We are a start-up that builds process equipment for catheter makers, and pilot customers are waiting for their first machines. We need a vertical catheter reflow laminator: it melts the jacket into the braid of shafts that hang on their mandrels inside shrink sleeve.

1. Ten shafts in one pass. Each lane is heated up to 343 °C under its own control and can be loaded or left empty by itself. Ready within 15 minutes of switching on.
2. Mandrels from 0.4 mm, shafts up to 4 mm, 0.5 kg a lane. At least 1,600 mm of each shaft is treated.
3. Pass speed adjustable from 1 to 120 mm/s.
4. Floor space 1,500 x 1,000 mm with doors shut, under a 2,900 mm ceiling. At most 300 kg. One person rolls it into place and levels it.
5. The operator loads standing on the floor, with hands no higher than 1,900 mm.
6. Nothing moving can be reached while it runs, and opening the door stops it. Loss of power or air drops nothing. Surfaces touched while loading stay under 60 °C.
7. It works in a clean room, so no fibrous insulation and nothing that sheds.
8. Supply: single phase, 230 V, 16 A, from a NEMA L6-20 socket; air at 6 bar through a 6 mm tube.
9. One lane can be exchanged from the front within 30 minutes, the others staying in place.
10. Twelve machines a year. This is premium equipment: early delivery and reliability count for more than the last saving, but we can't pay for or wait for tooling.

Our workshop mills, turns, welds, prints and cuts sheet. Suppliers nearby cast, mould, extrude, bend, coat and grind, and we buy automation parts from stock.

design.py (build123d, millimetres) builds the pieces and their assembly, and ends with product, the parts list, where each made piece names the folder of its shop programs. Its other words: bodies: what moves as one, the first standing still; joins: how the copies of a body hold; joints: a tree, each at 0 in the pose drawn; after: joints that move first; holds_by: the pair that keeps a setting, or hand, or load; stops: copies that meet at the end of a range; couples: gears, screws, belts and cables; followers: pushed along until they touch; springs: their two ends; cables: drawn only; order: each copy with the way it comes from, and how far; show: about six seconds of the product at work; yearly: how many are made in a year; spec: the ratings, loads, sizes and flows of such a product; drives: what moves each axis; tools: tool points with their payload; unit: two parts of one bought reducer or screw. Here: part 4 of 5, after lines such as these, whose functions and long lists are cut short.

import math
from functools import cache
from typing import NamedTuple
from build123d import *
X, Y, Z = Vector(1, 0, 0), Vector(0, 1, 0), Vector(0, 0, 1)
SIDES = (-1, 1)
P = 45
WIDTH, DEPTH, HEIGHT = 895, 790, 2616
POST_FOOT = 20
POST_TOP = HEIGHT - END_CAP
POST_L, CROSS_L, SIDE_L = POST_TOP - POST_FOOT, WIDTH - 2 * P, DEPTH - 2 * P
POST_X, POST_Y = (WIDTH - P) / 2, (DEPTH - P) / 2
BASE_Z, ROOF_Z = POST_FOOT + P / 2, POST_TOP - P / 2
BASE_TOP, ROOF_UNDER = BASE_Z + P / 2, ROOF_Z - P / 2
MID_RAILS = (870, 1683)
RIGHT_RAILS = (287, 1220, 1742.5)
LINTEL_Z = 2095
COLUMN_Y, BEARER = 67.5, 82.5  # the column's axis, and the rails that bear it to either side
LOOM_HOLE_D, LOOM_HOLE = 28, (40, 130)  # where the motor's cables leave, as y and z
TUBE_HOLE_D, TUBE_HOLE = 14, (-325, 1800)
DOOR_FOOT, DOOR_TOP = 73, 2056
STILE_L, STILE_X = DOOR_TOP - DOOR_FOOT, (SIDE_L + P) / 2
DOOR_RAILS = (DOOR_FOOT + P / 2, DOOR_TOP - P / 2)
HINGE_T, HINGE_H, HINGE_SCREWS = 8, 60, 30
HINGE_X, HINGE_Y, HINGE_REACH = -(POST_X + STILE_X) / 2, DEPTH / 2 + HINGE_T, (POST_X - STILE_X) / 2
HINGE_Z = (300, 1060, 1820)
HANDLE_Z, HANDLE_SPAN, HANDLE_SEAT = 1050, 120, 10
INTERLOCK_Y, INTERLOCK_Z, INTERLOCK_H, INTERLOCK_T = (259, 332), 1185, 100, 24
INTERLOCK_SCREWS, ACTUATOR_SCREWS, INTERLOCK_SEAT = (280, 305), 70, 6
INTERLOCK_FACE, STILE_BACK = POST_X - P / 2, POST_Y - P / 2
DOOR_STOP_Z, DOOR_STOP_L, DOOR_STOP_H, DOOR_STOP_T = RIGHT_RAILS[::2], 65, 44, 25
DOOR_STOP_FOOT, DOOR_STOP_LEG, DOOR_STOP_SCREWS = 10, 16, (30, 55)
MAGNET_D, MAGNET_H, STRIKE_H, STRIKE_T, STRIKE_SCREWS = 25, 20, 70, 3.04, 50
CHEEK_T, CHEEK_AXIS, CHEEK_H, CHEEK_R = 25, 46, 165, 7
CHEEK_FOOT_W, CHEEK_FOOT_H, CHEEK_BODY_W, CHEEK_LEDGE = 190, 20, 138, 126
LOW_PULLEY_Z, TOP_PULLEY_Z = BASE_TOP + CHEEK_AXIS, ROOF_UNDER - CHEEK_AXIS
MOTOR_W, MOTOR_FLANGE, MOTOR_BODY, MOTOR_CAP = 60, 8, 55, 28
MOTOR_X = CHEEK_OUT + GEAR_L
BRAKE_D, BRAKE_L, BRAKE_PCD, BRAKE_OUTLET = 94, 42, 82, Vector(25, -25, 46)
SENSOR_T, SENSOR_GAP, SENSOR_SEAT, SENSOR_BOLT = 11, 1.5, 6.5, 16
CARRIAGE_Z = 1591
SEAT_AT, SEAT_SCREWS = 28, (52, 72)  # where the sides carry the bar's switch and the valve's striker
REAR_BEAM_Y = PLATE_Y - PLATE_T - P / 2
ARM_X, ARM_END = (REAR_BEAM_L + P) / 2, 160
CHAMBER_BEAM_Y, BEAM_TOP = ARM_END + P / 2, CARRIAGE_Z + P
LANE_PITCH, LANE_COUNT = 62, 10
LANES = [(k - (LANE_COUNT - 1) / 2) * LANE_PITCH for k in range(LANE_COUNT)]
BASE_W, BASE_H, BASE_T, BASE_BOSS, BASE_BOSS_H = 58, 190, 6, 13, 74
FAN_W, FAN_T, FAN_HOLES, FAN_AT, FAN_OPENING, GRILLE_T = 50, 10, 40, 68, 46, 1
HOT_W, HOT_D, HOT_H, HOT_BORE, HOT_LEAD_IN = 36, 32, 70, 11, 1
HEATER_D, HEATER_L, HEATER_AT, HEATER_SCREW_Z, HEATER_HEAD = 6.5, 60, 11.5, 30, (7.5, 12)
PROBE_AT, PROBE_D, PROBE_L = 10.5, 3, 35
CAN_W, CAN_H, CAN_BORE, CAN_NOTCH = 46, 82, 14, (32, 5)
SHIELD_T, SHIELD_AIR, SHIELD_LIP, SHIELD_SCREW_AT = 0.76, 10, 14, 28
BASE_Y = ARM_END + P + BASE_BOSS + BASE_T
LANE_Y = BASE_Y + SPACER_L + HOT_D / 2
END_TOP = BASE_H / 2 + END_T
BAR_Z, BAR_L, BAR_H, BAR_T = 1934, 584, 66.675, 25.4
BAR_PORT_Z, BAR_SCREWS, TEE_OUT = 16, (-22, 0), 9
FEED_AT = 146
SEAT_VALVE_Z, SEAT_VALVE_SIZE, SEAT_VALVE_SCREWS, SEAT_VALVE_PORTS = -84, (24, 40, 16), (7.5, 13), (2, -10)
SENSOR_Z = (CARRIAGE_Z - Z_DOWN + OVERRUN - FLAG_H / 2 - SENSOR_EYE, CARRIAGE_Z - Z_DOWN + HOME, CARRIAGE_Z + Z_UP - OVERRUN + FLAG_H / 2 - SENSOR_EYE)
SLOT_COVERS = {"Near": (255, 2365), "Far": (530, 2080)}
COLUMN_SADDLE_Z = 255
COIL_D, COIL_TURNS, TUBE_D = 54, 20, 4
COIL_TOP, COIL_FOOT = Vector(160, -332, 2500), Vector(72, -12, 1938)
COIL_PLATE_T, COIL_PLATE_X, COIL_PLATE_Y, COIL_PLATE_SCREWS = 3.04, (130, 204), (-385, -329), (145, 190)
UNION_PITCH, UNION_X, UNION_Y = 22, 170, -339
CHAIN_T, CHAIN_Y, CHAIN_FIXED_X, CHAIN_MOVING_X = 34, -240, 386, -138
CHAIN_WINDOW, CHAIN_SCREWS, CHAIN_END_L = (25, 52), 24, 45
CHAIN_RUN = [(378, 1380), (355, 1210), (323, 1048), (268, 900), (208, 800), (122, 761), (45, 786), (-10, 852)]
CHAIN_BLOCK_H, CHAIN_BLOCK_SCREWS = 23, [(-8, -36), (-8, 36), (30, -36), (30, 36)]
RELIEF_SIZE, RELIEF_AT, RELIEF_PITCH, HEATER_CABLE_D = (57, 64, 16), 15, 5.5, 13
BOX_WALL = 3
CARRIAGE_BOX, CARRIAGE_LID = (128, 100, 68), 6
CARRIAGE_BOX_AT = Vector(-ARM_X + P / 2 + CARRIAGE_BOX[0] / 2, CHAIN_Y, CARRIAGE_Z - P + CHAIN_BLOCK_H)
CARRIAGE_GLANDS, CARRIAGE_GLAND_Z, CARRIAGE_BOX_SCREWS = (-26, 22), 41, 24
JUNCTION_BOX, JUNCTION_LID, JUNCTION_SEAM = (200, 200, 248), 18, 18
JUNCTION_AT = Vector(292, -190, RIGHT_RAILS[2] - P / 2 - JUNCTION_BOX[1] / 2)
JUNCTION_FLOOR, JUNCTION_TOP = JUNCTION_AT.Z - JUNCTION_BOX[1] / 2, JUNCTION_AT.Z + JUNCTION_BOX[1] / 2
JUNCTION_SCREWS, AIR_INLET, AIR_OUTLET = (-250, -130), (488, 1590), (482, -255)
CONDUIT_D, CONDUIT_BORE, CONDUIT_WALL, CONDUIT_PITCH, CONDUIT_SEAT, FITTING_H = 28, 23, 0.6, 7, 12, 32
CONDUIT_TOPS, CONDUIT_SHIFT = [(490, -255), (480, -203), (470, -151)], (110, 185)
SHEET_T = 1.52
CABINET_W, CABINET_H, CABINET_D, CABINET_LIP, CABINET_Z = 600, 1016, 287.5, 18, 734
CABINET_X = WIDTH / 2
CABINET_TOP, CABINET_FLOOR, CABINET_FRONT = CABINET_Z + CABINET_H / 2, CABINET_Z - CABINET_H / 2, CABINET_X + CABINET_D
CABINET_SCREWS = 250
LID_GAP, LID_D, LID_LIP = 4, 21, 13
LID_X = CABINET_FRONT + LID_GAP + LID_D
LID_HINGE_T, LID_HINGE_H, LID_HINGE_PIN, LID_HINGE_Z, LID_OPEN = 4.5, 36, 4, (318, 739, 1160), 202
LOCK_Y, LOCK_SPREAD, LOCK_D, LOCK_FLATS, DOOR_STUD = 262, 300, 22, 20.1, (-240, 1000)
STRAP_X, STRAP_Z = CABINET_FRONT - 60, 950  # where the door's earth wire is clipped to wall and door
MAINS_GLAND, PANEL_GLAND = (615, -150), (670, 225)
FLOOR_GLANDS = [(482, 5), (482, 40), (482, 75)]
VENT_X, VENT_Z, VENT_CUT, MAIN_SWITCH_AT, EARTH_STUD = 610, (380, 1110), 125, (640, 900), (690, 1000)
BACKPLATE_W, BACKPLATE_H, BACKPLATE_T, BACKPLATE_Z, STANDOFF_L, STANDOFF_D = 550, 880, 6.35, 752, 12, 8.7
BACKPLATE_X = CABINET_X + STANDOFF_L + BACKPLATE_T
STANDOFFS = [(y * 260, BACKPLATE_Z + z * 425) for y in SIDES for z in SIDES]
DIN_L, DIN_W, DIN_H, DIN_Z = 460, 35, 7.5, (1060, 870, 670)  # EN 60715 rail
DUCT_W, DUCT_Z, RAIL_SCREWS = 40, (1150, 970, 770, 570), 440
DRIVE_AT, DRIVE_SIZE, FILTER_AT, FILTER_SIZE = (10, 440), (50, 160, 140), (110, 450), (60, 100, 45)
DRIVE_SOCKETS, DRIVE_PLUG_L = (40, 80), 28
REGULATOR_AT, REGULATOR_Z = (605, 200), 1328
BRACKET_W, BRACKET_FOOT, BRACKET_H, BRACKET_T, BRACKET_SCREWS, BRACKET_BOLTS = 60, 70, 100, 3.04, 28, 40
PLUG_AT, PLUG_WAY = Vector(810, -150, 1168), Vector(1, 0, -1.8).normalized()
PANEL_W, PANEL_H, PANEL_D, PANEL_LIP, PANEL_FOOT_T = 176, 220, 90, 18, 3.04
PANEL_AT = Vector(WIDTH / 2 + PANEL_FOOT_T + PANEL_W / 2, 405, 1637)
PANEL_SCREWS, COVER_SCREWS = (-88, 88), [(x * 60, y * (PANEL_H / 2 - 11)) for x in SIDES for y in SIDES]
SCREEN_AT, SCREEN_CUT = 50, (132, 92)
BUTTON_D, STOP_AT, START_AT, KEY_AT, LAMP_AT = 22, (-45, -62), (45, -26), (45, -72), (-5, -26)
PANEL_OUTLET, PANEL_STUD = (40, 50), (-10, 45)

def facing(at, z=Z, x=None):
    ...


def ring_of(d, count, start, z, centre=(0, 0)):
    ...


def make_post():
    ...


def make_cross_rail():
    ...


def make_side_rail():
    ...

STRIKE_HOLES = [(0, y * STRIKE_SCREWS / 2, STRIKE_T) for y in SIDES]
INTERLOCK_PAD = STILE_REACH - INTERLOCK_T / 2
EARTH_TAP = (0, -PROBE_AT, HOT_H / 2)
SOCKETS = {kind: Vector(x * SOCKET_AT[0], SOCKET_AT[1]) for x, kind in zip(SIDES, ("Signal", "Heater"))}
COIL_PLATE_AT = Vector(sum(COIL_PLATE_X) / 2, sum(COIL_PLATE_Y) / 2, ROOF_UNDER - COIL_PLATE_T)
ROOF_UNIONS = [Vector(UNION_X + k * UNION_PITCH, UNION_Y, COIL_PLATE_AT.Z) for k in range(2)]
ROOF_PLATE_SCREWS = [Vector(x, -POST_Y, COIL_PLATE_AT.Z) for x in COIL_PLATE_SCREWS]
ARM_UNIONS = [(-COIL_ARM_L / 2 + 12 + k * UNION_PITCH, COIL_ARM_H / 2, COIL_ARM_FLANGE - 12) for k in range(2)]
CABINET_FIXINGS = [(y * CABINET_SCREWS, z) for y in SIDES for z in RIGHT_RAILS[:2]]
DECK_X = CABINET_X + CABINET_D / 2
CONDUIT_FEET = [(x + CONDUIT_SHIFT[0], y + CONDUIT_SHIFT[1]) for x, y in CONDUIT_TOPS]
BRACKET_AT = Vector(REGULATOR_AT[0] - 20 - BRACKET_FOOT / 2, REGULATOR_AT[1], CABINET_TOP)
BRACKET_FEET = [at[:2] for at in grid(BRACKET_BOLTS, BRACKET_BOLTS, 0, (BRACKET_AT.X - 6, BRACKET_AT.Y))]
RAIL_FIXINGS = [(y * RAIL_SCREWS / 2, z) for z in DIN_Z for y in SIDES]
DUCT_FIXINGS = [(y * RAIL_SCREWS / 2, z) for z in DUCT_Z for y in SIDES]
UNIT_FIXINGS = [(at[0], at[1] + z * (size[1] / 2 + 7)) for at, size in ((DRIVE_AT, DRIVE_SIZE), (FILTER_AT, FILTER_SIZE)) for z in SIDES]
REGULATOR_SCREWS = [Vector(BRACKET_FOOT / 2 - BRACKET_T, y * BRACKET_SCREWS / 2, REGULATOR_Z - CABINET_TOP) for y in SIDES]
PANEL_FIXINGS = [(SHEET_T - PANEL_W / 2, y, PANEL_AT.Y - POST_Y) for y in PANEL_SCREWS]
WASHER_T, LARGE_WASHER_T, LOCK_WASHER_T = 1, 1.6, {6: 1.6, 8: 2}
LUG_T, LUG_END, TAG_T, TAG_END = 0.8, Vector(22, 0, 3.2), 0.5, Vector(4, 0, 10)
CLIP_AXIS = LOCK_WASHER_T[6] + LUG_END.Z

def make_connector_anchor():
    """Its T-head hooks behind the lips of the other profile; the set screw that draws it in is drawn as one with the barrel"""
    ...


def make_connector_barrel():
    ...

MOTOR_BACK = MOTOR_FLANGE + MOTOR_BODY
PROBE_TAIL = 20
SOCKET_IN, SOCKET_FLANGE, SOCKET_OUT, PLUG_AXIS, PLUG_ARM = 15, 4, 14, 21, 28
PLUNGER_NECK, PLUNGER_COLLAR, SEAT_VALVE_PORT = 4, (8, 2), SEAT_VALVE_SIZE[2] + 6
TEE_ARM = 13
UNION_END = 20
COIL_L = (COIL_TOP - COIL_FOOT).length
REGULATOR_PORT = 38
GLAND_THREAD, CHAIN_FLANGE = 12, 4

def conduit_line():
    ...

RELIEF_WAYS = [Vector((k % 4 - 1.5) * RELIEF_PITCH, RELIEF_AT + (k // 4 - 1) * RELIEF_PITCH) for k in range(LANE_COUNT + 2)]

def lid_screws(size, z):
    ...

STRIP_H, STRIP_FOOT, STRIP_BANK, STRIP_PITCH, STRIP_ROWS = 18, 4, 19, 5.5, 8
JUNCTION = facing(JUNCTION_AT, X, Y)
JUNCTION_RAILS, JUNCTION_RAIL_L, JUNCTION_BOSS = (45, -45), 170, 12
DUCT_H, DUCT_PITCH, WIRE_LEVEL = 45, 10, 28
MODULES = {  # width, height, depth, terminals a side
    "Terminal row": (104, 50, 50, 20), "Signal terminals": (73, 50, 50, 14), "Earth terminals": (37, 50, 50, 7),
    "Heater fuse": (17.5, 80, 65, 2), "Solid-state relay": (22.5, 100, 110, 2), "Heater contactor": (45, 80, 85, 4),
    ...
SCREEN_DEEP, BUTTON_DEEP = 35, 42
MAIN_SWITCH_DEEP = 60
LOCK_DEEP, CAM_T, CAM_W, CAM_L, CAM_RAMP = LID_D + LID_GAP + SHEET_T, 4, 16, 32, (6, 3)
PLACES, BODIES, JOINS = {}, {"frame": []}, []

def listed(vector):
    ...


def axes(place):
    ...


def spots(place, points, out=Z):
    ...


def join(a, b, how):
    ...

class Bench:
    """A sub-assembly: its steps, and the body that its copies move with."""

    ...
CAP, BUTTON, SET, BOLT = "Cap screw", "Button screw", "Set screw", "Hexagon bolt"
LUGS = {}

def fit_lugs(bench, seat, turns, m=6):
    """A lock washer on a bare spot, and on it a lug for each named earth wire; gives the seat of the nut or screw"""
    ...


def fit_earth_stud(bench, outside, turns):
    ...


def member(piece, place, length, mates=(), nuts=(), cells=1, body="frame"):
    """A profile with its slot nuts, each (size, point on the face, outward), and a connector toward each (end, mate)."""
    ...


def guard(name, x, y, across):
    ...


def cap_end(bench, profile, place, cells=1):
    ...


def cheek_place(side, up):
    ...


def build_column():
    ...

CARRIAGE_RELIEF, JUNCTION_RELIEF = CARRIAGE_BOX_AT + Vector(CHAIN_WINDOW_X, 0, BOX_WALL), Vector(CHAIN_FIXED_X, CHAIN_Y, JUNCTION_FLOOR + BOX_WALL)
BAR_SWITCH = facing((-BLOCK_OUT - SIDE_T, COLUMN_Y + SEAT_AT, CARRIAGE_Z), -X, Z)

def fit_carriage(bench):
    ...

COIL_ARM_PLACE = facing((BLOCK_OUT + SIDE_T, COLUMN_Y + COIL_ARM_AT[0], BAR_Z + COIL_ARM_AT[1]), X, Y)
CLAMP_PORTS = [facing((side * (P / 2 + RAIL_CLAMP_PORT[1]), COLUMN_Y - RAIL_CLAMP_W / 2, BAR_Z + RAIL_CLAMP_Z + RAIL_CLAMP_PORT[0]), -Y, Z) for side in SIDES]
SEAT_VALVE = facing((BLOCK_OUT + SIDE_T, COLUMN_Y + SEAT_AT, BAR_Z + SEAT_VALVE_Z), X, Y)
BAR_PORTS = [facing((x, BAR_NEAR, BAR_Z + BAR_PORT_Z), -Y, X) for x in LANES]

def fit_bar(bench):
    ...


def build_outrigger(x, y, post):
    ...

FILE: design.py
def build_door():
    bench = Bench("door", "door")
    hinge_nuts = [(6, (-STILE_X, DEPTH / 2, z + k * HINGE_SCREWS / 2), Y) for z in HINGE_Z for k in SIDES]
    handle, actuator = facing((STILE_X, DEPTH / 2, HANDLE_Z), Y, Z), facing((STILE_X, STILE_BACK, INTERLOCK_Z), -Y, X)
    handle_screws, actuator_screws = spots(handle, [(x * HANDLE_SPAN / 2, 0, 0) for x in SIDES]), spots(actuator, [(0, y * ACTUATOR_SCREWS / 2, 0) for y in SIDES])
    strikes = [facing((STILE_X, STILE_BACK, z), -Y, X) for z in DOOR_STOP_Z]
    strike_screws = [at for strike in strikes for at in spots(strike * Pos(0, 0, -STRIKE_T), STRIKE_HOLES)]
    latch_nuts = [(6, at.position, Y) for at in handle_screws] + [(5, at.position, -Y) for at in actuator_screws + strike_screws]
    stiles = [member("Door stile", facing((x * STILE_X, POST_Y, (DOOR_FOOT + DOOR_TOP) / 2), X, Z), STILE_L, nuts=nuts, body="door") for x, nuts in zip(SIDES, (hinge_nuts, latch_nuts))]
    rails = [member("Side rail", facing((0, POST_Y, z), -Y, X), SIDE_L, list(zip(SIDES, [s.profile for s in stiles])), body="door") for z in DOOR_RAILS]
    bench.add(stiles[0])
    for part in (stiles[1], rails[0], guard("door", 0, POST_Y, X), rails[1]):
        bench.add(part, Z, STILE_L + 30)
    for x, stile in zip(SIDES, stiles):
        cap_end(bench, stile.profile, Pos(x * STILE_X, POST_Y, DOOR_TOP))
        cap_end(bench, stile.profile, facing((x * STILE_X, POST_Y, DOOR_FOOT), -Z, -X))
    bench.fit_all("Door handle", [handle])
    bench.screw(CAP, 6, 20, [at * Pos(0, 0, HANDLE_SEAT) for at in handle_screws])
    bench.fit_all("Door actuator", [actuator])
    bench.screw(CAP, 5, 16, [at * Pos(0, 0, INTERLOCK_SEAT) for at in actuator_screws])
    bench.fit_all("Door strike", strikes)
    bench.screw(BUTTON, 5, 12, [at * Pos(0, 0, STRIKE_T) for at in strike_screws])
    return bench


CABINET = facing((CABINET_X, 0, CABINET_Z), X, Y)
LID_PIVOT = Vector(CABINET_FRONT + LID_GAP / 2, -CABINET_W / 2 - LID_HINGE_T, CABINET_Z)
LID_PLACE = facing((LID_X, 0, CABINET_Z), -X, -Y)
LID_HINGES = [facing((LID_PIVOT.X, LID_PIVOT.Y, z), -Z, X) for z in LID_HINGE_Z]
LOCKS = {name: facing((LID_X, LOCK_Y, CABINET_Z + up * LOCK_SPREAD), X, Y) for name, up in zip(("lower lock", "upper lock"), SIDES)}
STRAP_CLIPS = [facing((LID_X - SHEET_T, DOOR_STUD[0], STRAP_Z), -X, Z), facing((STRAP_X, SHEET_T - CABINET_W / 2, STRAP_Z), Y, Z)]
FUSES, RELAYS, LOOPS = [12 + 18 * k for k in range(LANE_COUNT)], [-210 + 30 * k for k in range(LANE_COUNT)], (-92, -54, -16)
STOP, DOOR = range(2)  # the two safety relays
GEAR = {  # the rail of each kind of unit, and where its copies sit along it; 24 V, earth and 230 V have a row each
    "Signal terminals": (0, [-192]), "Earth terminals": (0, [-128]), "Terminal row": (0, [-54]), "Heater fuse": (0, FUSES), "Control breaker": (0, [205]),
    "Solid-state relay": (1, RELAYS), "Heater contactor": (1, [120]), "Main breaker": (1, [180]),
    "Controller": (2, [-170]), "Temperature module": (2, LOOPS), "Safety relay": (2, [22, 50]), "Brake relay": (2, [78]), "Power supply": (2, [130]),
    "Branch fuses": (2, [183]), "Fan fuse": (2, [214]),
}
JUNCTION_GEAR = {"Signal terminals": (0, -42), "Overheat trip": (0, 45), "Dump valve": (1, -68), "Valve pair": (1, -20), "Thermocouple module": (1, 48)}


def on_backplate(y, z, out=0):
    return facing((BACKPLATE_X + out, y, z), X, Y)


def on_wall(x, z):
    return facing((x, CABINET_W / 2, z), Y, X)


def build_backplate():
    bench = Bench("backplate")
    bench.fit("Backplate", on_backplate(0, BACKPLATE_Z, -BACKPLATE_T))
    rails = bench.fit_all("DIN rail", [on_backplate(0, z) for z in DIN_Z])
    bench.fit_all("Wire duct", [on_backplate(0, z) for z in DUCT_Z])
    for pieces, at in ((("Servo drive", "Drive terminals"), DRIVE_AT), (("Mains filter", "Filter terminals"), FILTER_AT)):
        bench.put([bench.copy(piece, on_backplate(*at)) for piece in pieces], X)
    bench.screw(BUTTON, 4, 8, [on_backplate(y, z, 1) for y, z in RAIL_FIXINGS] + [on_backplate(y, z, 2) for y, z in DUCT_FIXINGS + UNIT_FIXINGS])
    bench.fit_all("Drive plug", [facing((BACKPLATE_X + out, DRIVE_AT[0], DRIVE_AT[1] - DRIVE_SIZE[1] / 2), -Z) for out in DRIVE_SOCKETS], 20)
    for piece, (rail, stations) in GEAR.items():
        for unit in bench.fit_all(piece, [on_backplate(y, DIN_Z[rail]) for y in stations], 60):
            join(unit, rails[rail], "snap")
    return bench


def build_cabinet():
    bench = Bench("cabinet")
    wrap = bench.fit("Cabinet wrap", CABINET)
    join(bench.fit("Cabinet roof", facing((DECK_X, 0, CABINET_TOP), -Z, X), Z), wrap, "weld")
    join(bench.fit("Cabinet floor", Pos(DECK_X, 0, CABINET_FLOOR), -Z), wrap, "weld")
    for leaf in bench.fit_all("Cabinet hinge leaf", LID_HINGES, 20, -Y):
        join(leaf, wrap, "weld")
    for standoff in bench.fit_all("Standoff", spots(CABINET, [(y, z - CABINET_Z, 0) for y, z in STANDOFFS]), 20, -X):
        join(standoff, wrap, "press")
    bench.mount("Mains gland", Pos(*MAINS_GLAND, CABINET_TOP), "Lock nut M25", SHEET_T)
    bench.mount("Gland M25", Pos(*PANEL_GLAND, CABINET_TOP), "Lock nut M25", SHEET_T)
    for at in CONDUIT_FEET:
        bench.mount("Conduit fitting", Pos(*at, CABINET_TOP), "Lock nut M32", SHEET_T)
    for at in FLOOR_GLANDS:
        bench.mount("Gland M16", facing((*at, CABINET_FLOOR), -Z), "Lock nut M16", SHEET_T)
    bench.fit("Regulator bracket", Pos(BRACKET_AT), Z)
    for at in BRACKET_FEET:
        bench.mount("Button screw M4x10", Pos(*at, CABINET_TOP + BRACKET_T), "Nut M4", BRACKET_T + SHEET_T, 20)
    bench.fit("Filter regulator", Pos(*REGULATOR_AT, REGULATOR_Z), Z, 120)
    bench.screw(BUTTON, 4, 10, spots(Pos(BRACKET_AT), REGULATOR_SCREWS, -X))
    return bench


def build_cabinet_door():
    bench = Bench("cabinet door", "cabinet door")
    door, stud = bench.fit("Cabinet door", LID_PLACE), facing((LID_X, *DOOR_STUD), -X, Z)
    for up, z in zip(SIDES, (CABINET_FLOOR, CABINET_TOP)):
        join(bench.fit("Cabinet door end", facing((LID_X - LID_D / 2, 0, z), -Z * up, -X), Z * up), door, "weld")
    for leaf in bench.fit_all("Cabinet door hinge leaf", LID_HINGES, 20, -Y):
        join(leaf, door, "weld")
    join(bench.fit("Clinch stud", stud, X, 20), door, "press")
    bench.fit_all("Nut M6", [fit_lugs(bench, stud * Pos(0, 0, SHEET_T), {"door": 180})], 20)
    join(bench.fit_all("Wire clip", [STRAP_CLIPS[0]], 15)[0], door, "glue")
    for name, lock in LOCKS.items():
        bench.put([bench.copy("Lock housing", lock), bench.copy("Lock barrel", lock, name)], X, 50)
        bench.fit_all("Lock nut M22", spots(lock, [(0, 0, -SHEET_T)], -Z), 50)
        bench.fit("Lock cam", lock, -X, 20, name)
        bench.screw(BUTTON, 4, 8, spots(lock, [(0, 0, -LOCK_DEEP - CAM_T)], -Z), name)
    return bench


def build_junction_box():
    bench = Bench("junction box")
    bench.fit("Junction box", JUNCTION)
    seats = [JUNCTION * Pos(0, y, JUNCTION_BOSS) for y in JUNCTION_RAILS]
    rails = bench.fit_all("Short DIN rail", seats, 260)
    bench.screw(BUTTON, 4, 10, [seat * Pos(x * (JUNCTION_RAIL_L / 2 - 10), 0, 1) for seat in seats for x in SIDES])
    for piece, (rail, x) in JUNCTION_GEAR.items():
        join(bench.fit_all(piece, [seats[rail] * Pos(x, 0)], 260)[0], rails[rail], "snap")
    for at in CONDUIT_TOPS:
        bench.mount("Conduit fitting", facing((*at, JUNCTION_FLOOR), -Z), "Lock nut M32", BOX_WALL)
    bench.mount("Gland M16", Pos(*AIR_OUTLET, JUNCTION_TOP), "Lock nut M16", BOX_WALL)
    bench.mount("Bulkhead elbow", facing((AIR_INLET[0], JUNCTION_AT.Y - JUNCTION_BOX[0] / 2, AIR_INLET[1]), -Y, -Z), "Thin nut M10", BOX_WALL)
    return bench


PANEL_PLACE = facing(PANEL_AT, -Y, X)
CONTROLS = {"Emergency stop": STOP_AT, "Start button": START_AT, "Key switch": KEY_AT, "Power lamp": LAMP_AT}


def fit_operator_panel(bench):
    box = Bench("panel box")
    shell = box.fit("Panel box", PANEL_PLACE)
    join(box.fit("Panel foot", PANEL_PLACE * facing((-PANEL_W / 2, 0, PANEL_D / 2), -X, Z), -X, 20), shell, "weld")
    for place in spots(PANEL_PLACE, [(x, y, PANEL_D - SHEET_T) for x, y in COVER_SCREWS], -Z):
        join(box.fit("Clinch nut", place, path=[[0, 10, 0], [0, 0, math.copysign(25, PANEL_AT.Z - place.position.Z)], [0, -40, 0]]), shell, "press")
    bench.add(box, X)
    for place in spots(PANEL_PLACE, PANEL_FIXINGS, X):
        bench.fit("Button screw M6x16", place, path=[[24, 0, 0], [0, 0, math.copysign(25, PANEL_AT.Z - place.position.Z)], [0, -PANEL_D, 0]])
    bench.mount("Gland M25", PANEL_PLACE * facing((PANEL_OUTLET[0], -PANEL_H / 2, PANEL_OUTLET[1]), -Y), "Lock nut M25", SHEET_T, 20)
    fit_earth_stud(bench, PANEL_PLACE * facing((PANEL_STUD[0], -PANEL_H / 2, PANEL_STUD[1]), -Y, Z), {"panel": 0})
    join(bench.fit_all("Touch screen", [PANEL_PLACE * facing((0, SCREEN_AT, 0), -Z, X)], 50)[0], shell, "snap")
    for piece, at in CONTROLS.items():
        bench.mount(piece, PANEL_PLACE * facing((*at, 0), -Z, X), "Lock nut M22", SHEET_T, 60)
    bench.fit("Panel cover", PANEL_PLACE * Pos(0, 0, PANEL_D), -Y)
    bench.screw(BUTTON, 4, 8, spots(PANEL_PLACE * Pos(0, 0, PANEL_D + SHEET_T), COVER_SCREWS))


COIL = facing(COIL_FOOT, COIL_TOP - COIL_FOOT, Y.cross(COIL_TOP - COIL_FOOT) * -1)

def build_machine():
    line, drop = Bench("machine"), HEIGHT + 20
    post_nuts = {(-1, 1): [(6, (-POST_X, DEPTH / 2, z + k * HINGE_SCREWS / 2), Y) for z in HINGE_Z for k in SIDES],
                 (1, 1): [(6, (WIDTH / 2, POST_Y, PANEL_AT.Z + z), X) for z in PANEL_SCREWS]}
    posts = {}
    for corner in [(x, y) for y in SIDES for x in SIDES]:
        post = member("Post", facing((corner[0] * POST_X, corner[1] * POST_Y, (POST_FOOT + POST_TOP) / 2), X, Z), POST_L, nuts=post_nuts.get(corner, ()))
        posts[corner] = post.profile
        if corner in post_nuts:
            line.add(post, Z, drop)
        else:
            line.put([post.profile], *((Z, drop) if line.steps else ()))

    def cross_rail(y, z, nuts=()):
        return member("Cross rail", facing((0, y * POST_Y, z), -Y * y, X), CROSS_L, [(x, posts[x, y]) for x in SIDES], nuts)

    def side_rail(x, z, nuts=()):
        return member("Side rail", facing((x * POST_X, 0, z), X * x, Y), SIDE_L, [(y, posts[x, y]) for y in SIDES], nuts)

    def deck(name, z, up):
        """Two side rails, and between them the two rails that bear the column."""
        bench, sides = Bench(name), [side_rail(x, z) for x in SIDES]
        bench.add(sides[0])
        for y in SIDES:
            nuts = [(8, (x * (P + CHEEK_T) / 2, COLUMN_Y + y * BEARER, z + up * P / 2), Z * up) for x in SIDES]
            bench.add(member("Cross rail", facing((0, COLUMN_Y + y * BEARER, z), Z * up, X), CROSS_L, list(zip(SIDES, [s.profile for s in sides])), nuts), Y, SIDE_L)
        bench.add(sides[1], Y, SIDE_L)
        return bench

    for part in (deck("base", BASE_Z, 1), cross_rail(-1, BASE_Z), cross_rail(1, BASE_Z)):
        line.add(part, Z, drop)
    for (x, y), post in posts.items():
        line.add(build_outrigger(x, y, post), -Z, 170)
    cabinet_nuts = {z: [(8, (WIDTH / 2, y * CABINET_SCREWS, z), X) for y in SIDES] for z in RIGHT_RAILS[:2]}
    switch_nuts = [(5, (INTERLOCK_FACE, y, RIGHT_RAILS[1]), -X) for y in INTERLOCK_SCREWS]
    stop_y = STILE_BACK - STRIKE_T - MAGNET_H
    stop_nuts = {z: [(6, (INTERLOCK_FACE, stop_y - x, z), -X) for x in DOOR_STOP_SCREWS] for z in DOOR_STOP_Z}
    rear, left, right = [[guard(f"{wall} {bay}", *at) for bay in bays] for wall, bays, at in (
        ("rear", ("low", "middle", "high"), (0, -POST_Y, X)), ("left", ("low", "middle", "high"), (-POST_X, 0, Y)), ("right", ("foot", "low", "middle", "high"), (POST_X, 0, Y)))]
    for part in (rear[0], cross_rail(-1, MID_RAILS[0]), rear[1], cross_rail(-1, MID_RAILS[1]), rear[2],
                 left[0], side_rail(-1, MID_RAILS[0]), left[1], side_rail(-1, MID_RAILS[1]), left[2],
                 right[0], side_rail(1, RIGHT_RAILS[0], cabinet_nuts[RIGHT_RAILS[0]] + stop_nuts[RIGHT_RAILS[0]]), right[1], side_rail(1, RIGHT_RAILS[1], cabinet_nuts[RIGHT_RAILS[1]] + switch_nuts),
                 right[2], side_rail(1, RIGHT_RAILS[2], [(6, (POST_X, y, JUNCTION_TOP), -Z) for y in JUNCTION_SCREWS] + stop_nuts[RIGHT_RAILS[2]]), right[3],
                 cross_rail(1, LINTEL_Z), guard("lintel", 0, POST_Y, X)):
        line.add(part, Z, drop)

    axis = build_column()
    fit_carriage(axis)
    fit_bar(axis)
    line.add(axis, Z, drop)
    for part in (deck("roof", ROOF_Z, -1), cross_rail(-1, ROOF_Z, [(5, at + Z * COIL_PLATE_T, -Z) for at in ROOF_PLATE_SCREWS]), cross_rail(1, ROOF_Z)):
        line.add(part, Z, 100)
    for up in SIDES:
        for y in SIDES:
            feet = [cheek_place(side, up) * facing((y * side * up * BEARER, CHEEK_FOOT_H, CHEEK_T / 2), Y) for side in SIDES]
            line.put([line.copy("Cap screw M8x30", place) for place in feet], path=[[0, 0, 200], [-150, 0, 0], [0, DEPTH, 0]] if up > 0 else [[0, 0, -40], [0, y * 80, 0], [0, 0, 200]])
    for (x, y), post in posts.items():
        cap_end(line, post, Pos(x * POST_X, y * POST_Y, POST_TOP))

    plate = Bench("coil plate")
    plate.fit("Coil plate", Pos(COIL_PLATE_AT))
    for at in ROOF_UNIONS:
        plate.mount("Bulkhead union", facing(at, -Z), "Thin nut M10", COIL_PLATE_T, 30)
    line.add(plate, Y, 120)
    line.screw(BUTTON, 5, 12, [facing(at, -Z) for at in ROOF_PLATE_SCREWS])
    line.fit("Air coil", COIL, in_place="threaded")  # stretched by hand between its unions

    fit_operator_panel(line)
    line.add(build_cabinet(), X, 100)
    earthed, *plain = spots(CABINET, [(y, z - CABINET_Z, SHEET_T) for y, z in CABINET_FIXINGS])
    line.screw(BUTTON, 8, 12, plain)
    line.screw(BUTTON, 8, 16, [fit_lugs(line, earthed, {"frame": 0}, 8)])
    line.add(build_backplate(), X, 320)
    earthed, *plain = [on_backplate(y, z) for y, z in STANDOFFS]
    line.screw(BUTTON, 6, 16, plain + [fit_lugs(line, earthed, {"backplate": 0})])
    for piece, z in zip(("Filter fan", "Outlet filter"), VENT_Z):
        join(line.fit_all(piece, [on_wall(VENT_X, z)], 80)[0], "Cabinet wrap-1", "snap")
    line.mount("Main switch handle", on_wall(*MAIN_SWITCH_AT), "Main switch body", SHEET_T)
    fit_earth_stud(line, on_wall(*EARTH_STUD), {"row": 90, "cord": 270})
    join(line.fit("Wire clip", STRAP_CLIPS[1], path=[[0, 30, 0], [100, 0, 0]]), "Cabinet wrap-1", "glue")
    hook = {"at": [CABINET_FRONT - SHEET_T, CABINET_W / 2 - CABINET_LIP, CABINET_Z], "axis": [0, 0, 1], "angle": 2}  # cams behind the lip first, then the knuckles home
    line.add(build_cabinet_door(), turn=hook, path=[[0, -15, 0], [80, 0, 0]])
    for k, pin in enumerate(line.fit_all("Cabinet hinge pin", spots(Pos(), [place.position + Z * LID_HINGE_H / 2 for place in LID_HINGES]), LID_HINGE_H + 10)):
        join(pin, f"Cabinet hinge leaf-{k + 1}", "press")
    join(line.fit("Door seal", LID_PLACE, body="cabinet door", in_place="wound"), "Cabinet door-1", "glue")  # stuck on from the roll with the door swung open
    plug = facing(PLUG_AT, PLUG_WAY)
    line.put([line.copy(piece, plug, "plug") for piece in ("Plug cap", "Plug body")], X)

    line.add(build_junction_box(), X, 300)
    seats = [facing((POST_X, y, JUNCTION_TOP - BOX_WALL), -Z) for y in JUNCTION_SCREWS]
    line.fit_all("Large washer", seats, 20)
    line.fit_all("Button screw M6x16", [seat * Pos(0, 0, LARGE_WASHER_T) for seat in seats], 45)
    link = Pos(CHAIN_FIXED_X, CHAIN_Y, JUNCTION_FLOOR)
    way_in = [[0, 0, -120], [-150, 0, 0], [0, DEPTH, 0]]
    line.fit("Strain relief", Pos(JUNCTION_RELIEF), path=[[0, 0, 12], [200, 0, 0]])
    line.fit("Chain end", link, path=way_in)
    bolts = spots(link, [(x * CHAIN_SCREWS, 0, -CHAIN_FLANGE) for x in SIDES], -Z)
    line.put([line.copy("Button screw M5x16", place) for place in bolts], path=way_in)
    line.fit("Junction box lid", JUNCTION * Pos(0, 0, JUNCTION_BOX[2]), X)
    line.screw(BUTTON, 4, 12, spots(JUNCTION, lid_screws(JUNCTION_BOX, JUNCTION_BOX[2] + 3)))
    for k, at in enumerate(CONDUIT_TOPS):
        conduit = line.fit("Conduit", Pos(*at, JUNCTION_FLOOR - FITTING_H), in_place="threaded")  # bent by hand into both fittings
        for fitting in (k + 1, k + 1 + len(CONDUIT_TOPS)):
            join(conduit, f"Conduit fitting-{fitting}", "clamp")

    line.fit_all("Switch spacer", [facing((INTERLOCK_FACE, INTERLOCK_Y[1], RIGHT_RAILS[1]), -X, Y)])
    line.fit_all("Door switch", [facing((INTERLOCK_FACE - INTERLOCK_PAD, INTERLOCK_Y[1], INTERLOCK_Z), -X, Y)])
    line.screw(CAP, 5, 35, [facing(Vector(at) + out * (INTERLOCK_PAD + INTERLOCK_SEAT), out) for _, at, out in switch_nuts])
    for z, nuts in stop_nuts.items():
        line.fit("Door stop", facing((INTERLOCK_FACE, stop_y, z - DOOR_STOP_T / 2), Z, Y), -X)
        line.screw(CAP, 6, 20, [facing(Vector(at) + out * DOOR_STOP_FOOT, out) for _, at, out in nuts])
        line.fit_all("Door magnet", [facing((STILE_X, stop_y, z), Y)])
    line.add(build_door(), Y, 120)
    for z in HINGE_Z:
        place = Pos(HINGE_X, HINGE_Y, z)
        line.put([line.copy("Post hinge leaf", place), line.copy("Door hinge leaf", place, "door")], Y, 20)
        for x, body in zip(SIDES, ("frame", "door")):
            line.screw(BUTTON, 6, 16, spots(place, [(x * HINGE_REACH, -3.5, k * HINGE_SCREWS / 2) for k in SIDES], Y), body)
    return line.steps


ORDER = build_machine()


# ---------------------------------------------------------------- cables and tubes

CABLES = []
BLACK, GREY, RED, BROWN, BLUE, GREEN, PALE = "black rubber", "grey plastic", "#a3182c plastic", "brown plastic", "blue plastic", "#5f9a2c plastic", "#d9d9d2 plastic"
BRAID, EARTH_BRAID = "white fibreglass braid", "green fibreglass braid"


def laid(d, *points, body="frame"):
    """Straight runs, with bends of a good three diameters."""
    points = [Vector(p) for p in points]
    points = [p for k, p in enumerate(points) if not k or (p - points[k - 1]).length > 0.01]
    legs = [b - a for a, b in zip(points, points[1:])]
    route = [(points[0], legs[0])]
    for corner, before, after in zip(points[1:], legs, legs[1:]):
        cut = min(3.5 * d * math.tan(math.radians(before.get_angle(after)) / 2), 0.49 * before.length, 0.49 * after.length)
        route += [(corner - before.normalized() * cut, before), (corner + after.normalized() * cut, after)] if cut > 0.05 else []
    return [[body, listed(at), listed(way.normalized())] for at, way in route + [(points[-1], legs[-1])]]


def draped(first, *points, last=None, body="frame"):
    """A free curve through the points; first and last are its ways at the ends."""
    points = [Vector(p) for p in points]
    legs = [(b - a).normalized() for a, b in zip(points, points[1:])]
    ways = [first or legs[0], *(a + b for a, b in zip(legs, legs[1:])), last or legs[-1]]
    return [[body, listed(at), listed(way.normalized())] for at, way in zip(points, ways)]


def cable(d, finish, *stretches):
    CABLES.append({"d": d, "finish": finish, "through": [point for stretch in stretches for point in stretch]})


def run(d, finish, *points, body="frame"):
    cable(d, finish, laid(d, *points, body=body))


def terminal(piece, copy=0, side=1, shift=0):
    """Where a wire enters a unit on the backplate: y, z and the duct on that side."""
    if piece in GEAR:
        rail, stations = GEAR[piece]
        return stations[copy] + shift, DIN_Z[rail] + side * MODULES[piece][1] / 2, DUCT_Z[rail + (side < 0)]
    at, size = (DRIVE_AT, DRIVE_SIZE) if piece == "Servo drive" else (FILTER_AT, FILTER_SIZE)
    return at[0] + shift, at[1] + size[1] / 2, DUCT_Z[-1]


def way(piece, k, copy=0, side=1):
    """The unit's terminal number k, counted from 0."""
    width, _, _, poles = MODULES[piece]
    return terminal(piece, copy, side, (k + 0.5) * width / poles - width / 2)


def wire(d, finish, start, end, trunk=-1):
    """Through the ducts to a terminal, from another or from a list of points; it changes duct past their ends"""
    row, lane = divmod(len(CABLES) % 63, 9)
    x, lane = BACKPLATE_X + WIRE_LEVEL + 4 * (row - 3), 3.5 * (lane - 4)
    riser, reach = trunk * (DIN_L / 2 + 18) + lane / 2, DIN_L / 2 - DUCT_PITCH

    def into_duct(y, z, duct):
        slot, up = min(max(DUCT_PITCH * round(y / DUCT_PITCH), -reach), reach), math.copysign(1, duct - z)
        return [(x, y, z), (x, y, z + 5 * up), (x, slot, duct - up * (DUCT_W / 2 + 4)), (x, slot, duct + lane)]

    if isinstance(start, list):
        points = [*start, (x, riser, Vector(start[-1]).Z), (x, riser, end[2] + lane)]
    else:
        points = into_duct(*start) + [(x, riser, level + lane) for level in (start[2], end[2]) if start[2] != end[2]]
    run(d, finish, *points, *into_duct(*end)[::-1])


def terminal_front(piece, y=0):
    return Vector(BACKPLATE_X + MODULES[piece][2], GEAR[piece][1][0] + y, DIN_Z[0])


def junction_front(piece, y, z=0):
    rail, station = JUNCTION_GEAR[piece]
    return JUNCTION_AT + Vector(JUNCTION_BOSS + MODULES[piece][2], station + y, JUNCTION_RAILS[rail] + z)


def from_lug(name):
    """Where a wire leaves an earth lug, a point straight ahead of it, and one clear of the wall."""
    return [(LUGS[name] * Pos(LUG_END + step)).position for step in (X * 0, X * 14, X * 14 + Z * 30)]


def wire_supply():
    gland, breaker = Vector(*MAINS_GLAND, CABINET_TOP), terminal("Main breaker")
    switch = Vector(MAIN_SWITCH_AT[0], CABINET_W / 2 - SHEET_T - MAIN_SWITCH_DEEP, MAIN_SWITCH_AT[1])
    tail = switch + Vector(0, -90, 60)
    slack = [(725, -95, 1264), (685, -70, 1276), (655, -110, 1262), (700, -215, 1256), (735, -300, 1254), (762, -326, 1160), (790, -322, 960), (801, -322, 796), (786, -330, 731),
             (768, -340, 800), (765, -342, 994), (752, -344, 1116), (724, -338, 1222), (691, -275, 1290), (646, -200, 1314), gland + Z * 34]
    cable(14, BLACK, draped(-PLUG_WAY, PLUG_AT + PLUG_WAY * 22, PLUG_AT, last=-PLUG_WAY, body="plug"), draped(-PLUG_WAY, PLUG_AT - PLUG_WAY * 30, (LID_X + 4, -125, CABINET_TOP + 10), last=Vector(-1, 0.6, 0.4), body="cabinet door"),
          draped(None, *slack, last=-Z),
          laid(14, gland, gland - Z * 110, (tail.X, tail.Y - 120, tail.Z), tail))
    for x, finish in ((-10, BROWN), (10, BLUE)):
        run(3.5, finish, tail, switch + Vector(x, -30, 15), switch + Vector(x, 0, 15))
        wire(3.5, finish, [switch + Vector(x, 0, -15), switch + Vector(x, -30, -15), switch + Vector(x - 60, -30, -15)], terminal("Main breaker", shift=x), 1)
        wire(3.5, finish, terminal("Main breaker", side=-1, shift=x), terminal("Heater contactor", side=-1, shift=x))
        wire(3.5, finish, terminal("Main breaker", side=-1, shift=x), terminal("Control breaker", shift=x), 1)
        wire(2.5, finish, terminal("Control breaker", side=-1, shift=x), terminal("Mains filter", shift=2 * x), 1)
        wire(2.5, finish, terminal("Mains filter", shift=x), terminal("Servo drive", shift=x))
        wire(2.5, finish, terminal("Control breaker", side=-1, shift=x), terminal("Power supply", shift=x), 1)
    run(3.5, GREEN, tail, *from_lug("cord")[::-1])
    wire(3.5, GREEN, [*from_lug("row"), from_lug("row")[-1] - X * 100], way("Earth terminals", 6), 1)
    for k, name in enumerate(("frame", "backplate")):
        wire(3.5, GREEN, from_lug(name), way("Earth terminals", k + 1, side=-1))
    for k, piece in enumerate(("Mains filter", "Servo drive", "Power supply")):
        wire(2.5, GREEN, way("Earth terminals", k + 3, side=-1), terminal(piece))
    door, wall = [(clip * Pos(0, 0, CLIP_AXIS)).position for clip in STRAP_CLIPS]
    wire(3.5, GREEN, [wall - Z * 10, wall + Z * 40, wall + Vector(-120, 0, 40)], way("Earth terminals", 0, side=-1))
    CABLES[-1]["through"][:0] = laid(3.5, from_lug("door")[0], door - Z * 10, body="cabinet door") + draped(wall - door, (door + wall) / 2 - Z * 120, wall - Z * 50, last=Z)


def wire_cabinet():
    for lane in range(LANE_COUNT):
        for pole, finish in enumerate((BROWN, BLUE)):
            wire(3, finish, way("Heater contactor", 3 * pole), way("Heater fuse", pole, lane), 1)
        wire(2, BLUE, way("Heater fuse", 1, lane, -1), way("Terminal row", 2 * lane + 1, side=-1))
        wire(2, BROWN, way("Heater fuse", 0, lane, -1), way("Solid-state relay", 1, lane))
        wire(2, BROWN, way("Solid-state relay", 0, lane), way("Terminal row", 2 * lane, side=-1))
        wire(3, GREY, way("Temperature module", lane % 3, lane // 4), terminal("Solid-state relay", lane, -1))
    logic, safety, brake, valves, switches, remote = [way("Branch fuses", k, side=-1) for k in range(6)]
    links = [(way("Power supply", 3, side=-1), way("Branch fuses", 0)), (way("Power supply", 4, side=-1), terminal("Fan fuse")), (terminal("Fan fuse", side=-1), way("Signal terminals", 13)),
             (logic, way("Controller", 9, side=-1)), (switches, way("Controller", 8, side=-1)), (remote, way("Signal terminals", 12)),
             *[(logic, way("Temperature module", 0, k, -1)) for k in range(len(LOOPS))], *[(way("Controller", 7, side=-1), way("Temperature module", 2, k, -1)) for k in range(len(LOOPS))],
             (way("Controller", 6, side=-1), terminal("Servo drive", shift=-20)), (way("Controller", 0), way("Signal terminals", 0)),
             *[(safety, way("Safety relay", 0, relay, -1)) for relay in (STOP, DOOR)],
             (way("Signal terminals", 2), way("Safety relay", 0, STOP)), (way("Safety relay", 1, STOP), terminal("Heater contactor", side=-1)),
             (valves, way("Safety relay", 1, STOP, -1)), (way("Safety relay", 2, STOP), way("Signal terminals", 4)), (way("Safety relay", 3, STOP), way("Safety relay", 0, DOOR)),
             (way("Controller", 9), way("Safety relay", 1, DOOR)), (way("Safety relay", 2, DOOR), way("Signal terminals", 6)), (way("Safety relay", 1, DOOR, -1), terminal("Servo drive", shift=20)),
             (brake, way("Safety relay", 3, DOOR, -1)), (way("Safety relay", 3, DOOR), way("Brake relay", 0)), (terminal("Servo drive", shift=15), way("Brake relay", 0, side=-1))]
    for start, end in links:
        wire(3, GREY, start, end)
    hub = Vector(VENT_X, CABINET_W / 2 - 60, VENT_Z[0])
    wire(3, BLACK, [hub, hub - Y * 25, hub - Y * 25 - X * 80], terminal("Fan fuse", side=-1), 1)


def through_base(d, start, hole, gland):
    """Out through the guard's grommet and up through one of the cabinet's floor glands."""
    at, up = Vector(POST_X, LOOM_HOLE[0] + hole[0], LOOM_HOLE[1] + hole[1]), Vector(*gland, CABINET_FLOOR)
    return draped(*start, at - X * 12, at + X * 10, last=X) + laid(d, up - Z * 24, up + Z * 14)


def wire_axis():
    plug_x, plug_y, drive_foot = MOTOR_X + MOTOR_BACK + 37, COLUMN_Y - MOTOR_W / 2 - 6, DRIVE_AT[1] - DRIVE_SIZE[1] / 2 - DRIVE_PLUG_L
    for k, (d, z, hole) in enumerate(((8, -10, (-6, -4)), (6, 10, (-5, 5)))):
        gland, socket = FLOOR_GLANDS[k], Vector(BACKPLATE_X + DRIVE_SOCKETS[k], DRIVE_AT[0], drive_foot)
        cable(d, BLACK, through_base(d, (X, (plug_x, plug_y, LOW_PULLEY_Z + z), (334, 32, 94 + z), (378, 33, 106 + z)), hole, gland),
              laid(d, (*gland, CABINET_FLOOR + 16), (*gland, CABINET_FLOOR + 46), socket - Z * 30, socket))
    far, near, ledge = COLUMN_Y + P / 2, COLUMN_Y - P / 2, BASE_TOP + CHEEK_LEDGE + 15
    loop = [(cheek_place(1, -1) * Pos(BRAKE_OUTLET + Vector(0, CHEEK_AXIS, CHEEK_T))).position, (127, 22, 2492), (95, 22, 2429), (50, 40, 2409)]
    down = [(40, 40, 2409), (0, 40, 2409), (0, near + 6, 2370), (0, near + 6, ledge + 45), (0, 40, ledge), (60, 40, ledge), (100, 105, ledge - 15)]
    leads = [(2, finish, draped(X, *[core + at for at in loop], last=-X) + laid(2, *[core + at for at in down]), end)
             for core, finish, end in ((-Y - Z, RED, way("Brake relay", 1, side=-1)), (Y + Z, BLACK, way("Power supply", 0, side=-1)))]
    for k, z in enumerate(SENSOR_Z):
        x, level = 9 + 4 * k if k else 0, ledge + 4 * k
        low, high = SLOT_COVERS["Far"]
        start = [(0, far - 6, high + 12), (0, far - 6, low - 5), (0, far + 3, low - 35), (x, far + 2, low - 65)] if z > high else [(x, far + 2, z - 55)]
        past_switches = [(0, far + 5.5, z - 28), *start, (x, far + 2, SENSOR_Z[0] - 20), (7 * k, far + 5.5, COLUMN_SADDLE_Z + 15)] if k else []
        leads.append((3, BLACK, laid(3, (0, far + 5.5, z - 15), *past_switches, (7 * k, far + 5.5, level), (60, far + 5.5, level), (100, 108 + 3 * k, level - 15)),
                      way("Controller", k, side=-1)))
    inside, outlet = INTERLOCK_FACE - 8, Vector(STILE_X, INTERLOCK_SCREWS[0], INTERLOCK_Z - INTERLOCK_H / 2)
    leads.append((3, BLACK, laid(3, outlet, outlet - Z * 30, (inside, 240, outlet.Z - 110), (inside, 240, 100), (inside - 30, 150, 100)), way("Safety relay", 2, DOOR, -1)))
    for k, ((d, finish, lead, end), (u, v, _)) in enumerate(zip(leads, ring_of(6, len(leads), 0, 0))):
        gland = (FLOOR_GLANDS[2][0] + u, FLOOR_GLANDS[2][1] + v)
        floor = (-Z, (118, 124 + v, 125), (150, 118 + v, 76 + u), (330, 90 + v, 76 + u)) if k < len(leads) - 1 else (None, (inside - 40, 100, 104))
        wire(d, finish, [(*gland, CABINET_FLOOR + 16), (*gland, CABINET_FLOOR + 60 + 4 * k)], end, 1)
        CABLES[-1]["through"][:0] = lead + through_base(d, floor, (5 + u, v), gland)


def up_conduit(d, k, home, *onward, aside=0):
    """From a row of terminals in the cabinet through conduit k, and on in the junction box."""
    line, shift = conduit_line(), Vector(CONDUIT_SHIFT[1], -CONDUIT_SHIFT[0]).normalized() * aside
    top, foot = Vector(*CONDUIT_TOPS[k], JUNCTION_FLOOR) + shift, Vector(*CONDUIT_FEET[k], CABINET_TOP) + shift
    inside = [["frame", listed(top - Z * FITTING_H + line @ (j / 12)), listed(-(line % (j / 12)))] for j in range(12, -1, -1)]
    return laid(d, home, (foot.X, home.Y, home.Z), foot - Z * 70, foot - Z * 14) + inside + laid(d, top + Z * 14, (top.X, top.Y, Vector(onward[0]).Z), *onward)


def wire_conduits():
    control, bus = junction_front("Signal terminals", 25, 4), junction_front("Thermocouple module", 0, 10)
    cable(10, GREY, up_conduit(10, 1, terminal_front("Signal terminals", -20), control + X * 60, control))
    cable(8, GREY, up_conduit(8, 2, terminal_front("Signal terminals"), bus + X * 60, bus))
    for k, unit in enumerate((junction_front("Dump valve", 0, -8), junction_front("Valve pair", 20, 12), junction_front("Overheat trip", 0, 15))):
        row = junction_front("Signal terminals", 10 * k - 15, -6)
        run(4, BLACK, unit, unit + X * 28, (unit.X + 28, row.Y, row.Z), row)
    outlet, gland = Vector(PANEL_AT.X + PANEL_OUTLET[0], PANEL_AT.Y - PANEL_OUTLET[1], PANEL_AT.Z - PANEL_H / 2), Vector(*PANEL_GLAND, CABINET_TOP)
    home, earth = terminal_front("Signal terminals", 24), terminal_front("Earth terminals", -10)
    cable(16, BLACK, laid(16, outlet + Z * 12, outlet - Z * 30), draped(None, (618, 315, 1440), (662, 245, 1345), gland + Z * 30, last=-Z),
          laid(16, gland, gland - Z * 110, (gland.X - 30, home.Y, home.Z), home))
    run(2.5, GREEN, home, home + X * 25, earth + X * 25, earth)
    for k, ((x, z), deep) in enumerate([(at, BUTTON_DEEP) for at in CONTROLS.values()] + [((0, SCREEN_AT), SCREEN_DEEP)]):
        back, root = PANEL_AT + Vector(x, -deep, z), outlet + Vector(3 * k - 6, 0, 12)
        for side, finish in zip(SIDES, (BLUE, PALE)):
            run(2, finish, root + Y * side, root + Vector(0, side - 28, 12), (back.X + 4 * side, root.Y - 28, back.Z), back + X * 4 * side)
    run(2.5, GREEN, outlet + Z * 12, outlet + Vector(-10, -20, 30), *from_lug("panel")[::-1])


STRIP_TOP = CARRIAGE_BOX_AT + Vector(CHAIN_BLOCK_SCREWS[2][0], 0, BOX_WALL + STRIP_H)
BANKS = dict(zip((BROWN, BLUE, GREEN), (-STRIP_BANK, 0, STRIP_BANK)))
GLAND_WAYS = ring_of(12, 9, 0, 0) + ring_of(4, 2, 0, 0)


def chain_run(y, out=0):
    """From the fixed end to the moving one; out lies toward the outside of the loop."""
    fixed, moving = (CHAIN_FIXED_X, y, JUNCTION_FLOOR - CHAIN_END_L / 2), (CHAIN_MOVING_X, y, CARRIAGE_Z - P - CHAIN_END_L / 2)
    hanging = draped(-Z, fixed, *[(x, y, z) for x, z in CHAIN_RUN], last=Vector(-0.4, 0, 1))
    hanging += draped(Vector(-0.1, 0, 1), Vector(moving) + Vector(4, 0, -78), moving, last=Z, body="carriage")
    return [[body, listed(Vector(at) + Vector(along).cross(Y) * out), along] for body, at, along in hanging]


def relief_ways(k):
    """Where cable k lies in the fixed and in the moving strain relief."""
    at = RELIEF_WAYS[k]
    return JUNCTION_RELIEF + at, CARRIAGE_RELIEF + Vector(-at.X, at.Y)


def through_gland(gland, k):
    u, v, _ = GLAND_WAYS[k]
    at = CARRIAGE_BOX_AT + Vector(CARRIAGE_GLANDS[gland] + u, CARRIAGE_BOX[1] / 2, CARRIAGE_GLAND_Z + v)
    return [at - Y * 15, at + Y * 50]


def signal_cable(d, k, tail, *onward):
    """Uncut from the junction box through the chain and the carriage box, and out by its left gland."""
    (fixed, moving), gland = relief_ways(k), through_gland(0, k)
    cable(d, BLACK, laid(d, tail, (fixed.X, tail.Y, tail.Z), (fixed.X, tail.Y, fixed.Z + 36), fixed + Z * 36, fixed), chain_run(fixed.Y, RELIEF_WAYS[k].X),
          laid(d, moving, (moving.X, moving.Y, gland[0].Z), *gland, *onward, body="carriage"))


def wire_carriage():
    for side in SIDES:
        cable(CHAIN_T, "#1b1b1b plastic", chain_run(CHAIN_Y + side * CHAIN_T / 2))
    fixed, moving = JUNCTION_RELIEF - Y * RELIEF_AT, CARRIAGE_RELIEF - Y * RELIEF_AT
    tail = moving + Vector(12, 0, 46)
    cable(HEATER_CABLE_D, GREY, up_conduit(HEATER_CABLE_D, 0, terminal_front("Terminal row"), fixed + Z * 80, fixed), chain_run(fixed.Y),
          laid(HEATER_CABLE_D, moving, moving + Z * RELIEF_SIZE[2], body="carriage"), draped(Vector(1, 0, 1), tail, tail + Vector(3, 0, 3), body="carriage"))
    for finish in (BROWN, BLUE):  # ten cores each, as one bundle
        end = STRIP_TOP + Vector(BANKS[finish] - STRIP_ROWS / 2, -RELIEF_AT, 0)
        run(6, finish, tail + Vector(3, 0, 3), end + Z * 40, end, body="carriage")
    (fixed, moving), earth = relief_ways(LANE_COUNT + 1), STRIP_TOP + X * (BANKS[GREEN] - STRIP_ROWS / 2)
    cable(3.5, GREEN, up_conduit(3.5, 0, terminal_front("Earth terminals", 10), fixed + Z * 55, fixed, aside=-8.5), chain_run(fixed.Y, RELIEF_WAYS[LANE_COUNT + 1].X),
          laid(3.5, moving, moving + Z * 52, earth + Vector(0, 8, 34), earth + Y * 8, body="carriage"))
    run(2.5, GREEN, *from_lug("carriage"), earth + Vector(0, 3, 28), earth + Y * 3, body="carriage")
    switch = (BAR_SWITCH * Pos(SEAT_SCREWS[0] + 4, 0, SENSOR_T / 2)).position - Y * 9
    signal_cable(3, LANE_COUNT, junction_front("Signal terminals", 33, -6), (switch.X - 25, -50, switch.Z + 8), (switch.X - 12, 30, switch.Z), switch + Y * -14, switch)

def wire_chamber(lane):
    side, k = (-1, lane) if LANES[lane] < 0 else (1, LANE_COUNT - 1 - lane)
    here, shift, back = Vector(LANES[lane], LANE_Y, CARRIAGE_Z), 6 * (k - 2), BASE_Y - LANE_Y
    signals, power = [here + at + Z * END_TOP for at in SOCKETS.values()]

    def along_beams(tier, socket):
        x, deck = CARRIAGE_BOX_AT.X + CARRIAGE_GLANDS[tier] + shift, BEAM_TOP + 3.8 + 4.3 * tier
        plug, arm, beam = socket + Vector(0, -PLUG_ARM, PLUG_AXIS), side * (ARM_X - shift), CHAMBER_BEAM_Y + shift
        turn = [(x, -60, deck), (x, REAR_BEAM_Y + shift, deck), (arm, REAR_BEAM_Y + shift, deck)] if side > 0 else [(x, -75, deck), (arm, -20, deck)]
        toward = plug.X + math.copysign(min(30, abs(arm - plug.X)), arm - plug.X)
        return [*turn, (arm, ARM_END - 40, deck), (arm, beam, deck + 6), (toward, beam, deck + 6), (plug.X, beam, plug.Z), plug]

    station = 5.5 * (lane - (LANE_COUNT - 1) / 2)
    tail = junction_front("Thermocouple module", station, 45) + X * 50
    signal_cable(4, lane, tail, *along_beams(0, signals))
    for finish, end in ((GREY, junction_front("Thermocouple module", station)), (GREY, junction_front("Overheat trip", station)), (BLACK, junction_front("Signal terminals", lane - 30, 6))):
        run(2, finish, tail, tail + X * 12, (tail.X + 12, end.Y, end.Z), end)
    tail = STRIP_TOP + Vector(STRIP_ROWS / 2, STRIP_PITCH * (lane - (LANE_COUNT - 1) / 2), 12)
    run(4, PALE, tail, tail + Z * 14, *through_gland(1, lane), *along_beams(1, power), body="carriage")
    for finish, bank in BANKS.items():
        run(1.5, finish, tail, tail + Vector(bank, 0, -4), tail + Vector(bank, 0, -12), body="carriage")

    def lead(d, finish, socket, points, core=0):
        run(d, finish, *[at + X * core for at in (socket - Z * SOCKET_IN, socket - Z * (SOCKET_IN + 7), *[here + Vector(at) for at in points])], body="carriage")

    # Heater and earth leads are nickel in mica and glass braid, for 450 C; the probe's lead is type K in glass braid. The fans' leads lie in their own air.
    head, gap = HOT_H / 2 + HEATER_HEAD[1], SHIELD_T / 2 - (CAN_W + BASE_W) / 4
    for core, finish in zip(SIDES, (PALE, BLACK)):
        lead(1.8, BRAID, power, [(HEATER_AT, 0, head + 12), (HEATER_AT, 0, head)], 1.7 * core)
        lead(1.8, BRAID, power, [(-HEATER_AT, -12, head + 18), (-HEATER_AT, 0, head + 10), (-HEATER_AT, 0, head)], 1.7 * core)
        lead(1.5, finish, signals, [(-8, back + 4, FAN_AT), (-8, back - BASE_T, FAN_AT)], core)
        lead(1.5, finish, signals, [(gap, back + 4, FAN_AT - 10), (gap, back + 4, 10 - FAN_AT), (-8, back + 4, -FAN_AT), (-8, back - BASE_T, -FAN_AT)], core)
    lead(1.8, EARTH_BRAID, power, [Vector(EARTH_TAP) + TAG_END + Z * 10, Vector(EARTH_TAP) + TAG_END])
    lead(3, BRAID, signals, [(-10, PROBE_AT, 70), (0, PROBE_AT, 66), (0, PROBE_AT, HOT_H / 2 + PROBE_TAIL)])


COIL_ARM_UNIONS = [place.position for place in spots(COIL_ARM_PLACE, ARM_UNIONS)]


def pipe_air():
    regulator, elbow = Vector(*REGULATOR_AT, REGULATOR_Z), Vector(AIR_INLET[0], JUNCTION_AT.Y - JUNCTION_BOX[0] / 2, AIR_INLET[1])
    loops = [(505 + 44 * math.cos(k * math.pi / 2), -20 - 60 * math.sin(k * math.pi / 2), CABINET_TOP + 40 - 2.6 * k) for k in range(14)]
    cable(6, PALE, draped(Y, regulator + Y * (REGULATOR_PORT - 10), regulator + Y * (REGULATOR_PORT + 10), (565, 275, 1315), (535, 200, 1300), (548, 60, 1288), *loops))  # its free end takes the shop's air
    cable(TUBE_D, PALE, draped(-Y, regulator - Y * (REGULATOR_PORT - 10), regulator - Y * (REGULATOR_PORT + 10), (668, 50, 1318), (604, -105, 1385), (535, -255, 1470), (502, -300, 1520),
                               elbow - Y * TEE_OUT - Z * (TEE_ARM + 12), elbow - Y * TEE_OUT - Z * 5, last=Z))
    inlet, outlet, feed = junction_front("Dump valve", -8, 14), junction_front("Dump valve", 6, 14), junction_front("Valve pair", -24, 14)
    run(TUBE_D, PALE, elbow + Y * 2, elbow + Y * 20, inlet + X * 20, inlet)
    run(TUBE_D, PALE, outlet, outlet + X * 16, feed + X * 16, feed)
    coil = [(COIL * Pos(COIL_D / 2, 0, z)).position for z in (0, COIL_L)]
    for k, (side, roof, arm) in enumerate(zip(SIDES, ROOF_UNIONS, COIL_ARM_UNIONS)):
        valve, gland, hole = junction_front("Valve pair", -10 + 5 * side, 18), Vector(AIR_OUTLET[0], AIR_OUTLET[1] + 2.2 * side, JUNCTION_TOP), Vector(POST_X, TUBE_HOLE[0], TUBE_HOLE[1] + 2.2 * side)
        x, y, z = INTERLOCK_FACE + 10 + 2.2 * side, UNION_Y + 2.2 * side, POST_TOP - 4 - 5 * k
        run(TUBE_D, BLACK, valve, valve + X * 25, (gland.X, gland.Y, valve.Z + 40), gland + Z * 45, hole + X * 35, (x - 14, hole.Y, hole.Z), (x, y, hole.Z + 70), (x, y, ROOF_UNDER - 50),
            (x - 25, y, ROOF_UNDER - 20), (x - 25, y, z), (roof.X, roof.Y, z), roof + Z * 8)
        cable(TUBE_D, RED, draped(-Z, roof - Z * 8, roof - Z * (UNION_END + 10), coil[1] + Z * 2 * side, last=-axes(COIL)[1]))
        cable(TUBE_D, RED, draped(-axes(COIL)[1], coil[0] + Z * 2 * side, coil[0] + Vector(-14, -26, 2 * side), arm + Vector(-6, -22, 48), arm + Z * (UNION_END + 4), arm + Z * 8, last=-Z, body="bar"))
    left, right = [(place * Pos(0, 0, TEE_OUT)).position for place in CLAMP_PORTS]
    tees, grip, lock = [(place * Pos(0, 0, TEE_OUT)).position for place in BAR_PORTS], *COIL_ARM_UNIONS
    under, behind, feed = lock.Z - 60, COLUMN_Y - P / 2 - 3.5, Vector(0, COLUMN_Y + FEED_AT, BAR_Z)
    inlet, outlet = [(SEAT_VALVE * Pos(0, y, SEAT_VALVE_PORT - 8)).position for y in SEAT_VALVE_PORTS]
    run(TUBE_D, BLACK, lock - Z * 8, (lock.X, lock.Y, under), (inlet.X + 50, lock.Y + 30, under), inlet + X * 50, inlet, body="bar")
    run(TUBE_D, BLACK, outlet, outlet + X * 34, (outlet.X + 34, right.Y, under), (right.X, right.Y, under), right - Z * 5, body="bar")
    run(TUBE_D, BLACK, right + Z * 5, right + Z * 40, (P / 2 + 5, behind, BAR_Z + 4), (-P / 2 - 5, behind, BAR_Z + 4), left + Z * 40, left + Z * 5, body="bar")
    run(TUBE_D, RED, grip - Z * 8, grip - Z * 48, (grip.X + 14, COLUMN_Y, grip.Z - 40), (grip.X + 14, feed.Y - 40, BAR_Z), (grip.X + 14, feed.Y, BAR_Z), feed + X * (LANES[0] + 20),
        feed + Vector(LANES[0] - 26, -10, -10), tees[0] - X * 26, tees[0] - X * 5, body="bar")
    for a, b in zip(tees, tees[1:]):
        run(TUBE_D, RED, a + X * 5, b - X * 5, body="bar")


for harness in (wire_supply, wire_cabinet, wire_axis, wire_conduits, wire_carriage, pipe_air):
    harness()
for lane in range(LANE_COUNT):
    wire_chamber(lane)


def copies(name, piece):
    return [place * piece for place in PLACES[name]]


if __name__ == "__main__":
    assembly = Compound(children=[
        *copies("Post", make_post()),  # Post
        *copies("Side rail", make_side_rail()),  # Side rail
        *copies("Connector barrel", make_connector_barrel()),  # Connector barrel
        *copies("Connector anchor", make_connector_anchor()),  # Connector anchor
        *copies("Cross rail", make_cross_rail()),  # Cross rail
